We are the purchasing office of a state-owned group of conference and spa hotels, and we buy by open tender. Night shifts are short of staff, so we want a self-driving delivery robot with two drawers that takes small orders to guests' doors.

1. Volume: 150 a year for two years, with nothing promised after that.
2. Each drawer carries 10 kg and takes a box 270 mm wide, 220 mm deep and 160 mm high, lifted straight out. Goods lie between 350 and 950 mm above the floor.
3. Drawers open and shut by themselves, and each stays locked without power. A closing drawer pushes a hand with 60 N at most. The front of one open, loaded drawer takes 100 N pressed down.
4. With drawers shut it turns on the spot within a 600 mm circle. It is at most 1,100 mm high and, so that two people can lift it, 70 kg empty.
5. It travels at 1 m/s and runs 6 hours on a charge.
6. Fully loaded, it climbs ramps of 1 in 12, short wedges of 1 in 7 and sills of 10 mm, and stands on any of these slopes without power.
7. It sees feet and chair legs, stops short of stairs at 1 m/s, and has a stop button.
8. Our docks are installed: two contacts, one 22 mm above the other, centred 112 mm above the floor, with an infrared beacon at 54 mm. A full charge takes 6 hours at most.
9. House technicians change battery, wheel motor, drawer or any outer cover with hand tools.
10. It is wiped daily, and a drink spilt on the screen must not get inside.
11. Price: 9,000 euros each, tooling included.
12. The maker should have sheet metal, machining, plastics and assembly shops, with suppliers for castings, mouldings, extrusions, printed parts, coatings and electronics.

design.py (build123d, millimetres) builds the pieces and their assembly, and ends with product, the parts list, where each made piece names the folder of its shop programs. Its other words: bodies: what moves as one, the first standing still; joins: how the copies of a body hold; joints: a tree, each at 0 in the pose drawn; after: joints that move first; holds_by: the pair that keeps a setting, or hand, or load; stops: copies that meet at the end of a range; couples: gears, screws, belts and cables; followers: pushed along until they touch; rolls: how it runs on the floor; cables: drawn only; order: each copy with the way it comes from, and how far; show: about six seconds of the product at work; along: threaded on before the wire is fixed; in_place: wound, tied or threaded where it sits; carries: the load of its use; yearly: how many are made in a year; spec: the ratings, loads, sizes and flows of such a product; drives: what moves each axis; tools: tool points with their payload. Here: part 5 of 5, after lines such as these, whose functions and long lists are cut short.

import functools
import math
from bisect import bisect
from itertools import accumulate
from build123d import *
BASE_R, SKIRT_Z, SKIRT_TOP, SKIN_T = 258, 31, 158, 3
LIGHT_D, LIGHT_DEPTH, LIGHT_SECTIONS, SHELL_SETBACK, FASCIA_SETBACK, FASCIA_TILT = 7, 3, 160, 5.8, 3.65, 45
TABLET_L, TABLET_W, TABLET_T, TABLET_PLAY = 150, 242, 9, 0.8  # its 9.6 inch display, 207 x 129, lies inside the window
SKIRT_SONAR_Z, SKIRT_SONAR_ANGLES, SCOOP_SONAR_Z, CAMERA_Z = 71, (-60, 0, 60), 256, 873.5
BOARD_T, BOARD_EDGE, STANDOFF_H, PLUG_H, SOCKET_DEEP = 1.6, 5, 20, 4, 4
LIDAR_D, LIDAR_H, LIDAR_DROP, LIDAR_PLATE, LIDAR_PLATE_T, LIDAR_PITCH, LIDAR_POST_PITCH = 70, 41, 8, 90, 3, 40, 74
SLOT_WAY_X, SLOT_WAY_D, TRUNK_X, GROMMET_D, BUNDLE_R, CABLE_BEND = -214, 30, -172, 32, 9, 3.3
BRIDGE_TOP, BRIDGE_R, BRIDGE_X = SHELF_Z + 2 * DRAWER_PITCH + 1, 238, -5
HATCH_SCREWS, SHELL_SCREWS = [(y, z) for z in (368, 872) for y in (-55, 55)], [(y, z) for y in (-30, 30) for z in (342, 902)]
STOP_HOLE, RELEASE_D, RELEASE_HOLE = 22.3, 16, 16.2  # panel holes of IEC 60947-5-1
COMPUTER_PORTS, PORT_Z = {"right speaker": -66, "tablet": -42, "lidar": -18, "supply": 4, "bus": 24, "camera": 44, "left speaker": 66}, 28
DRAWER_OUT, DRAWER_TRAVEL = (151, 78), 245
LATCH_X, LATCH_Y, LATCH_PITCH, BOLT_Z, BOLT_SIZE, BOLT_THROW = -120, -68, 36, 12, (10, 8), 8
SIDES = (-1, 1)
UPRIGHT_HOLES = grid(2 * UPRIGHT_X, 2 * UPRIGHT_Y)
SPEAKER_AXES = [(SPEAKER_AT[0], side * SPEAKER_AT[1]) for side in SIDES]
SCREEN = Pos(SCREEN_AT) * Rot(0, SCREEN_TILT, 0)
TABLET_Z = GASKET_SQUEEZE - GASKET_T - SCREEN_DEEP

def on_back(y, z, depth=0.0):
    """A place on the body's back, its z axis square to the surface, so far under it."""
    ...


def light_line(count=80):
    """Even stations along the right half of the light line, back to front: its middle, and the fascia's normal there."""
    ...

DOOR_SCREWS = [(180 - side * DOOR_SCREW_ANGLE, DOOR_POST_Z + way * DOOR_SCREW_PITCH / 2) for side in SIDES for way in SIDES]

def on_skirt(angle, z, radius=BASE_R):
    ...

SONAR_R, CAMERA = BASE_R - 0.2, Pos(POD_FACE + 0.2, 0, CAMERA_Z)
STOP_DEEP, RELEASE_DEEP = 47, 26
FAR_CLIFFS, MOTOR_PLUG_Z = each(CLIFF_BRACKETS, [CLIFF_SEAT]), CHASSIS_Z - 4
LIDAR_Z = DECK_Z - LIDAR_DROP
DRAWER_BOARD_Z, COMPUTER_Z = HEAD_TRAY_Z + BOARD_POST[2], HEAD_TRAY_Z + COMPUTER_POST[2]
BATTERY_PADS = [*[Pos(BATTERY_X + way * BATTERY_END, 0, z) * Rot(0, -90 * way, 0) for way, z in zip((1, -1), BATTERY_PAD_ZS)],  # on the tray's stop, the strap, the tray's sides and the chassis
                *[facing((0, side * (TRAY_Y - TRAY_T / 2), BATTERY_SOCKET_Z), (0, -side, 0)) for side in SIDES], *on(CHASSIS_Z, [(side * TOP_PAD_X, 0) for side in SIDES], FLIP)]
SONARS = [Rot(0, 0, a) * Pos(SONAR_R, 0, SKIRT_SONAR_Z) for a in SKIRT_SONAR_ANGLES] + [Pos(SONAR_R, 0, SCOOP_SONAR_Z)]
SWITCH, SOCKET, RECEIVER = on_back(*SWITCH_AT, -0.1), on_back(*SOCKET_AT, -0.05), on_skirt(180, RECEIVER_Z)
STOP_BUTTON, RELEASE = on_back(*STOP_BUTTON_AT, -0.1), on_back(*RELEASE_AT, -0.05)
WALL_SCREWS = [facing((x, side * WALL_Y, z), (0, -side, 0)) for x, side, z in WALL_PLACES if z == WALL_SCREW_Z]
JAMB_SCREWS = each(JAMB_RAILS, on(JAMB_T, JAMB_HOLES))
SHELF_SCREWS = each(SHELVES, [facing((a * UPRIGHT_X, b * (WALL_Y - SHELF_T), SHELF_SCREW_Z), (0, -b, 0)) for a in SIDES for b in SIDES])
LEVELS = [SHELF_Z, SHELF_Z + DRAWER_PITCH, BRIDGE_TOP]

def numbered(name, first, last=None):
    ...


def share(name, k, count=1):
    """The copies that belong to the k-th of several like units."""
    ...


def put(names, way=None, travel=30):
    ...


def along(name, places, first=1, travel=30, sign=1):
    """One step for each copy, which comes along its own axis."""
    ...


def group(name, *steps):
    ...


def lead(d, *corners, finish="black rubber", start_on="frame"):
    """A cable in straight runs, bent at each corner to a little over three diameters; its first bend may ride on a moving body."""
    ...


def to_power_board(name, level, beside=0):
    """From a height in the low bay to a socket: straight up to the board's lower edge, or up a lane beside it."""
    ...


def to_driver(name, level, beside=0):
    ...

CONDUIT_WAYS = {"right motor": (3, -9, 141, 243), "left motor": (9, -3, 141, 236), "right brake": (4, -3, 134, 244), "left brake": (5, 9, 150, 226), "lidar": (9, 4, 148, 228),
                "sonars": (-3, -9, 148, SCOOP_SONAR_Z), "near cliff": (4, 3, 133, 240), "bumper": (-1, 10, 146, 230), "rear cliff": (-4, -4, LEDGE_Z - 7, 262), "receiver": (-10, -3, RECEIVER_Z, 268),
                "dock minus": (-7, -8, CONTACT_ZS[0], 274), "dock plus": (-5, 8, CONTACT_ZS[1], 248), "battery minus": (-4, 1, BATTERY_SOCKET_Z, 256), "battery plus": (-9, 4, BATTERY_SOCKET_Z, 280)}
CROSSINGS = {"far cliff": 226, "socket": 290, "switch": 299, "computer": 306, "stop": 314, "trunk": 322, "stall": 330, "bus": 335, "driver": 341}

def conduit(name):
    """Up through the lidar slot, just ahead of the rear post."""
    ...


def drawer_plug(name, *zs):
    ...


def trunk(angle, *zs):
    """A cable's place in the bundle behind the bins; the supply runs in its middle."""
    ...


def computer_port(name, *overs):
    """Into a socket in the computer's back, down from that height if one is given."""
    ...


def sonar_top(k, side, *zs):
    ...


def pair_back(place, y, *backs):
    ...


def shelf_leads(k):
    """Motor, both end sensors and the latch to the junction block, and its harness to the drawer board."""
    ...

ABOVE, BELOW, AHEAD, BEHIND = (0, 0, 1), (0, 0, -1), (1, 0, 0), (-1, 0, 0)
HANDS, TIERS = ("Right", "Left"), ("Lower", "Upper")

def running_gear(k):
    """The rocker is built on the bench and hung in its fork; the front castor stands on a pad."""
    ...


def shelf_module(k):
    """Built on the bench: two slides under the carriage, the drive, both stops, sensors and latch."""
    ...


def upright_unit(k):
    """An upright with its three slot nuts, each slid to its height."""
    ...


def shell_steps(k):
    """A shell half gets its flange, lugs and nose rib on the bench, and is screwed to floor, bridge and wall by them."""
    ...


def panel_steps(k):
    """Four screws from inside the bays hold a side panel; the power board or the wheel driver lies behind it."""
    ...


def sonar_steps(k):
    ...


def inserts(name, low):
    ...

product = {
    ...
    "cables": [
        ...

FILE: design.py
        lead(3, *to_driver("stall", CROSSINGS["stall"])[::-1], *to_power_board("stall", CROSSINGS["stall"]), finish="yellow rubber"),
        lead(7, *to_power_board("trunk", CROSSINGS["trunk"])[::-1], *trunk(0, CROSSINGS["trunk"], 912), *drawer_plug("supply", 912, 0)),
        lead(6, *to_power_board("stop", CROSSINGS["stop"])[::-1], *trunk(270, CROSSINGS["stop"], LEVELS[1] + 25), (TRUNK_X - 28, -BUNDLE_R - 3, LEVELS[1] + 55),
             *[tuple((STOP_BUTTON * Pos(0, 0, 8 - STOP_DEEP)).position - (0, 0, drop)) for drop in (40, 11)], finish="yellow rubber"),
        lead(3, *[tuple((STOP_BUTTON * Pos(0, 0, -22)).position + (0, 0, rise)) for rise in (11, 30)], *[tuple((RELEASE * Pos(0, 0, -22)).position + (0, 0, rise)) for rise in (30, RELEASE_D / 2)],
             finish="yellow rubber"),
        lead(4, (SOCKET_DEEP - LIDAR_D / 2, 0, LIDAR_Z + 4), (-60, 0, LIDAR_Z + 4), (-120, 0, CONDUIT_WAYS["lidar"][2]), *conduit("lidar"), *trunk(210, CONDUIT_WAYS["lidar"][3], 926),
             *computer_port("lidar", 926), finish="grey rubber"),
        lead(4, *to_driver("bus", CROSSINGS["computer"])[::-1], *trunk(150, CROSSINGS["computer"], 918), *computer_port("bus", 918), finish="violet rubber"),
        lead(4, *drawer_plug("sonar", 0, 932), *trunk(90, 932, CROSSINGS["bus"]), *to_power_board("bus", CROSSINGS["bus"])),
        lead(4, *to_power_board("sonars", SCOOP_SONAR_Z)[::-1], *pair_back(SONARS[3], 12, 60, 0)),
        lead(4, *pair_back(SONARS[3], -12, 0), *conduit("sonars")[::-1], *[(x, -150, CONDUIT_WAYS["sonars"][2]) for x in (-150, 85)],
             *sonar_top(0, -1, CONDUIT_WAYS["sonars"][2], 0)),
        *[lead(4, *sonar_top(k, 1, 0, 144), *sonar_top(k + 1, -1, 144, 0)) for k in range(2)],
        lead(4, *pair_back(CAMERA, 0, 0, 14), (112, 0, 912), *computer_port("camera", 912)),
        lead(6, *drawer_plug("computer", 0, COMPUTER_Z + PORT_Z), *computer_port("supply")),
        lead(4, *drawer_plug("light", 0, 938), (light_line()[0][0].X, 0, 938), tuple(light_line()[0][0] - (0, 0, LIGHT_D / 2)), finish="white rubber"),
        lead(4, *[tuple((SCREEN * Pos(0, -TABLET_W / 2 - out, TABLET_Z - TABLET_T / 2 - drop)).position) for out, drop in ((0, 0), (16, 0), (16, 48))], *computer_port("tablet", 912)),
        *[lead(3, (x, y, BRIDGE_TOP + 32), (x, y, 904), *computer_port(f"{hand.lower()} speaker", 904)) for hand, (x, y) in zip(HANDS, SPEAKER_AXES)],
        *shelf_leads(0), *shelf_leads(1),
    ],
    "order": [
        put("Chassis plate-1"), put(numbered("Motor socket", 1, 2), BELOW), put(numbered("Motor socket nut", 1, 2), ABOVE), put(numbered("Deck spacer", 1, 10), ABOVE),
        put(numbered("Pillar screw", 1, 10), BELOW), {"put": ["Bumper switch-1"], "in_place": "wound"},
        put(numbered("Skirt mount", 1, 4) + numbered("Cliff sensor", 1, 2), BELOW), put(numbered("Cliff sensor screw", 1, 4), BELOW), *running_gear(0), *running_gear(1),
        put(numbered("Battery pad", 5, 6), BELOW), group("tray", put("Battery tray-1"), put("Battery pad-1", BEHIND), *along("Battery pad", BATTERY_PADS[2:4], 3)),
        put("@tray", BELOW, 130), put(numbered("Tray screw", 1, 4), BELOW, 130),
        group("lidar", put("Lidar-1"), put("Lidar plate-1", BELOW), put(numbered("Lidar screw", 1, 4), BELOW)),
        group("deck", put("Deck-1"), put(numbered("Lidar spacer", 1, 4), BELOW), put("@lidar", BELOW, 50), put(numbered("Lidar plate screw", 1, 4), BELOW),
              put(numbered("Post washer", 1, 4), ABOVE, 40), put(numbered("Slot post", 1, 4), ABOVE, 40), put(numbered("Post screw", 1, 4), BELOW)),
        put("@deck", ABOVE), put(numbered("Deck screw", 1, 10), ABOVE, 60), put(["Right slot ring-1", "Left slot ring-1"], ABOVE, 60), put(numbered("Lower ring screw", 1, 4), ABOVE, 50),
        *[group(f"door post {k + 1}", put(share("Door post", k)), *along("Door insert", [on_skirt(*at) for at in DOOR_SCREWS[2 * k:2 * k + 2]], 2 * k + 1)) for k in range(2)],
        group("skirt", put("Skirt-1"), put("@door post 1", AHEAD), put("@door post 2", AHEAD), put(numbered("Cover lug", 1, 4), ABOVE, 90), *[step for k in range(3) for step in sonar_steps(k)],
              put("Skirt rim-1", BELOW)),
        put("@skirt", BELOW, 170), put(numbered("Lug screw", 1, 4), BELOW, 110),
        *shelf_module(0), *shelf_module(1), *[upright_unit(k) for k in range(4)],
        # The walls close on the shelves' tabs from the sides, on the bench
        group("carcass", put("@Lower module"), put("Side wall-1", (0, -1, 0)), put("@Upper module", (0, 1, 0), 360), put("Side wall-2", (0, 1, 0)),
              *[put(f"@upright {k + 1}", (0, math.copysign(1, y), 0)) for k, (_, y) in enumerate(UPRIGHT_HOLES)], *along("Wall screw", WALL_SCREWS), *along("Shelf screw", SHELF_SCREWS),
              put("Body floor-1", BELOW), put(numbered("Upright screw", 1, 4), BELOW), put(numbered("Ring spacer", 1, 4), BELOW), put(["Right upper ring-1", "Left upper ring-1"], BELOW), put(numbered("Upper ring screw", 1, 4), BELOW)),
        put(numbered("Post washer", 5, 8), ABOVE), put("@carcass", ABOVE), put(numbered("Post screw", 5, 8), ABOVE), put("Conduit-1", ABOVE, 70),
        *[group(f"far cliff {k + 1}", put(share("Cliff bracket", k)), *along("Cliff sensor", [place], k + 3), put(share("Cliff sensor screw", k + 2, 2), tuple(Plane(place).z_dir)))
          for k, place in enumerate(FAR_CLIFFS)],
        put("@far cliff 1", ABOVE), put("@far cliff 2", ABOVE), put(numbered("Cliff bracket screw", 1, 4), ABOVE),
        put("Wheel driver-1", (0, -1, 0), 50), put(numbered("Unit screw", 1, 4), (0, -1, 0), 50),
        put(numbered("Standoff", 1, 4), (0, 1, 0)), put("Power board-1", (0, 1, 0)), put(numbered("Board screw", 1, 4), (0, 1, 0)),
        inserts("Low rail", True), put("@low rail", BELOW, 60), put(numbered("Hatch rail screw", 1, 2), ABOVE), inserts("Top rail", False),
        group("bridge", put("Top bridge-1"), put("Grommet-3", ABOVE), put("Drawer seal-2", AHEAD), put(numbered("Speaker", 1, 2), ABOVE), put(numbered("Speaker screw", 1, 8), ABOVE, 60),
              put("@top rail", ABOVE, 50), put(numbered("Hatch rail screw", 3, 4), BELOW)),
        put("@bridge", ABOVE), put(numbered("Upright screw", 5, 8), ABOVE, 90),
        *shell_steps(0), *shell_steps(1), *along("Cover screw", [on_back(y, z) for y, z in SHELL_SCREWS]),
        put(numbered("Sensor sleeve", 7, 8), AHEAD), *[{"put": share(part, 3, count), "path": [[-25, 0, 0], [0, 0, 80], [120, 0, 0]]} for part, count in (("Ultrasonic sensor", 1), ("Sensor screw", 2))],
        group("cradle", put("Tablet cradle-1"), put("Tablet pad-1", ABOVE)),
        group("screen", put("Screen frame-1"), *[step for name in ("Screen bezel", "Screen gasket", "Tablet") for step in along(name, [SCREEN], sign=-1)], put("@cradle", tuple(-Plane(SCREEN).z_dir)),
              put(numbered("Cradle screw", 1, 4), tuple(-Plane(SCREEN).z_dir))),
        group("fascia", put("Fascia-1"), put("@screen", tuple(-Plane(SCREEN).z_dir), 50), put("Brow pod-1", AHEAD, 60), put("Camera seat-1", BEHIND), put(numbered("Sensor sleeve", 9, 10), AHEAD),
              put("Depth camera-1", BEHIND), put(numbered("Sensor screw", 9, 10), BEHIND), put(numbered("Crown prop", 1, 2), BELOW, 140),
              put(numbered("Scoop prop", 1, 2) + numbered("Jamb rail", 1, 4), BEHIND, 80)),
        put("@fascia", AHEAD, 560), put(numbered("Prop screw", 1, 4), BELOW), put(numbered("Prop screw", 5, 6), ABOVE), *along("Jamb screw", JAMB_SCREWS),
        {"put": ["Light strip-1"], "in_place": "wound"},  # taped into its channel as it goes; the fascia comes off without it
        *panel_steps(0), *panel_steps(1),
        group("head tray", put("Head tray-1"), put(numbered("Computer standoff", 1, 4) + numbered("Board standoff", 1, 4), BELOW), put(["Computer-1", "Drawer board-1"], ABOVE),
              put(numbered("Unit screw", 5, 8) + numbered("Board screw", 5, 8), ABOVE, 60)),
        {"put": ["@head tray"], "path": [[0, 0, -70], [480, 0, 0]]}, put(numbered("Head tray screw", 1, 6), BELOW),
        *[step for k, tier in enumerate(TIERS)
          for step in (group(f"{tier} bin", put(f"{tier} bin floor-1"), *[put(f"{tier} bin side-{j + 1}", (0, side, 0)) for j, side in enumerate(SIDES)], put(f"{tier} front-1", AHEAD)),
                       put(f"@{tier} bin", AHEAD, 420), put(share("Bin screw", k, 2), ABOVE, 200))],
        group("hatch", put("Hatch-1"), put(["Stop button-1", "Stop button head-1"], tuple(Plane(STOP_BUTTON).z_dir), 70), *along("Stop button nut", [STOP_BUTTON], travel=60, sign=-1),
              *along("Release button", [RELEASE], travel=40), *along("Release button nut", [RELEASE], travel=40, sign=-1),
              *along("Main switch", [SWITCH], travel=40), *along("Main switch nut", [SWITCH], travel=40, sign=-1), *along("Charge socket", [SOCKET]), *along("Socket nut", [SOCKET], sign=-1)),
        put("@hatch", BEHIND, 100), *along("Cover screw", [on_back(y, z) for y, z in HATCH_SCREWS], len(SHELL_SCREWS) + 1),
        put("Battery-1", BEHIND, 360), group("strap", put("Battery strap-1"), put("Battery pad-2", AHEAD)), put("@strap", BEHIND, 180), put(numbered("Strap screw", 1, 2), BEHIND, 70),
        group("contacts", put("Contact block-1"), put(numbered("Charging contact", 1, 2), BEHIND), put(numbered("Contact screw", 1, 4), AHEAD),
              put(numbered("Terminal sleeve", 1, 2), AHEAD), *[put(share("Ring terminal", k) + share("Ring terminal sleeve", k), AHEAD) for k in range(2)],
              put(numbered("Terminal washer", 1, 2), AHEAD), put(numbered("Terminal screw", 1, 2), AHEAD),
              put(numbered("Cliff sensor", 5, 6), BELOW), put(numbered("Sensor screw", 11, 14), BELOW)),
        group("door", put("Skirt door-1"), put("@contacts", AHEAD, 40), *along("Dock receiver", [RECEIVER]), *along("Socket nut", [RECEIVER], 2, sign=-1), put("Door rim-1", BELOW)),
        put("@door", BEHIND, 60), *along("Door screw", [on_skirt(*at) for at in DOOR_SCREWS]),
    ],
    "show": [
        {"move": {"lower drawer": -DRAWER_OUT[0], "upper drawer": -DRAWER_OUT[1]}, "seconds": 1.4},
        {"move": {"lower latch": BOLT_THROW, "upper latch": BOLT_THROW}, "seconds": 0.2},
        {"move": {"roll": 600}, "light": True, "seconds": 1.6},
        {"move": {"lower latch": 0, "upper latch": 0}, "seconds": 0.2},
        {"move": {"upper drawer": DRAWER_TRAVEL - DRAWER_OUT[1]}, "seconds": 2.3},
        {"move": {"upper drawer": -DRAWER_OUT[1], "lower drawer": DRAWER_TRAVEL - DRAWER_OUT[0]}, "seconds": 2.3},
    ],
    "spec": {"size": [None, 2 * BASE_R, 1000], "grams": 55000, "volts": 25.9, "watts": 80, "run_hours": 6},
}
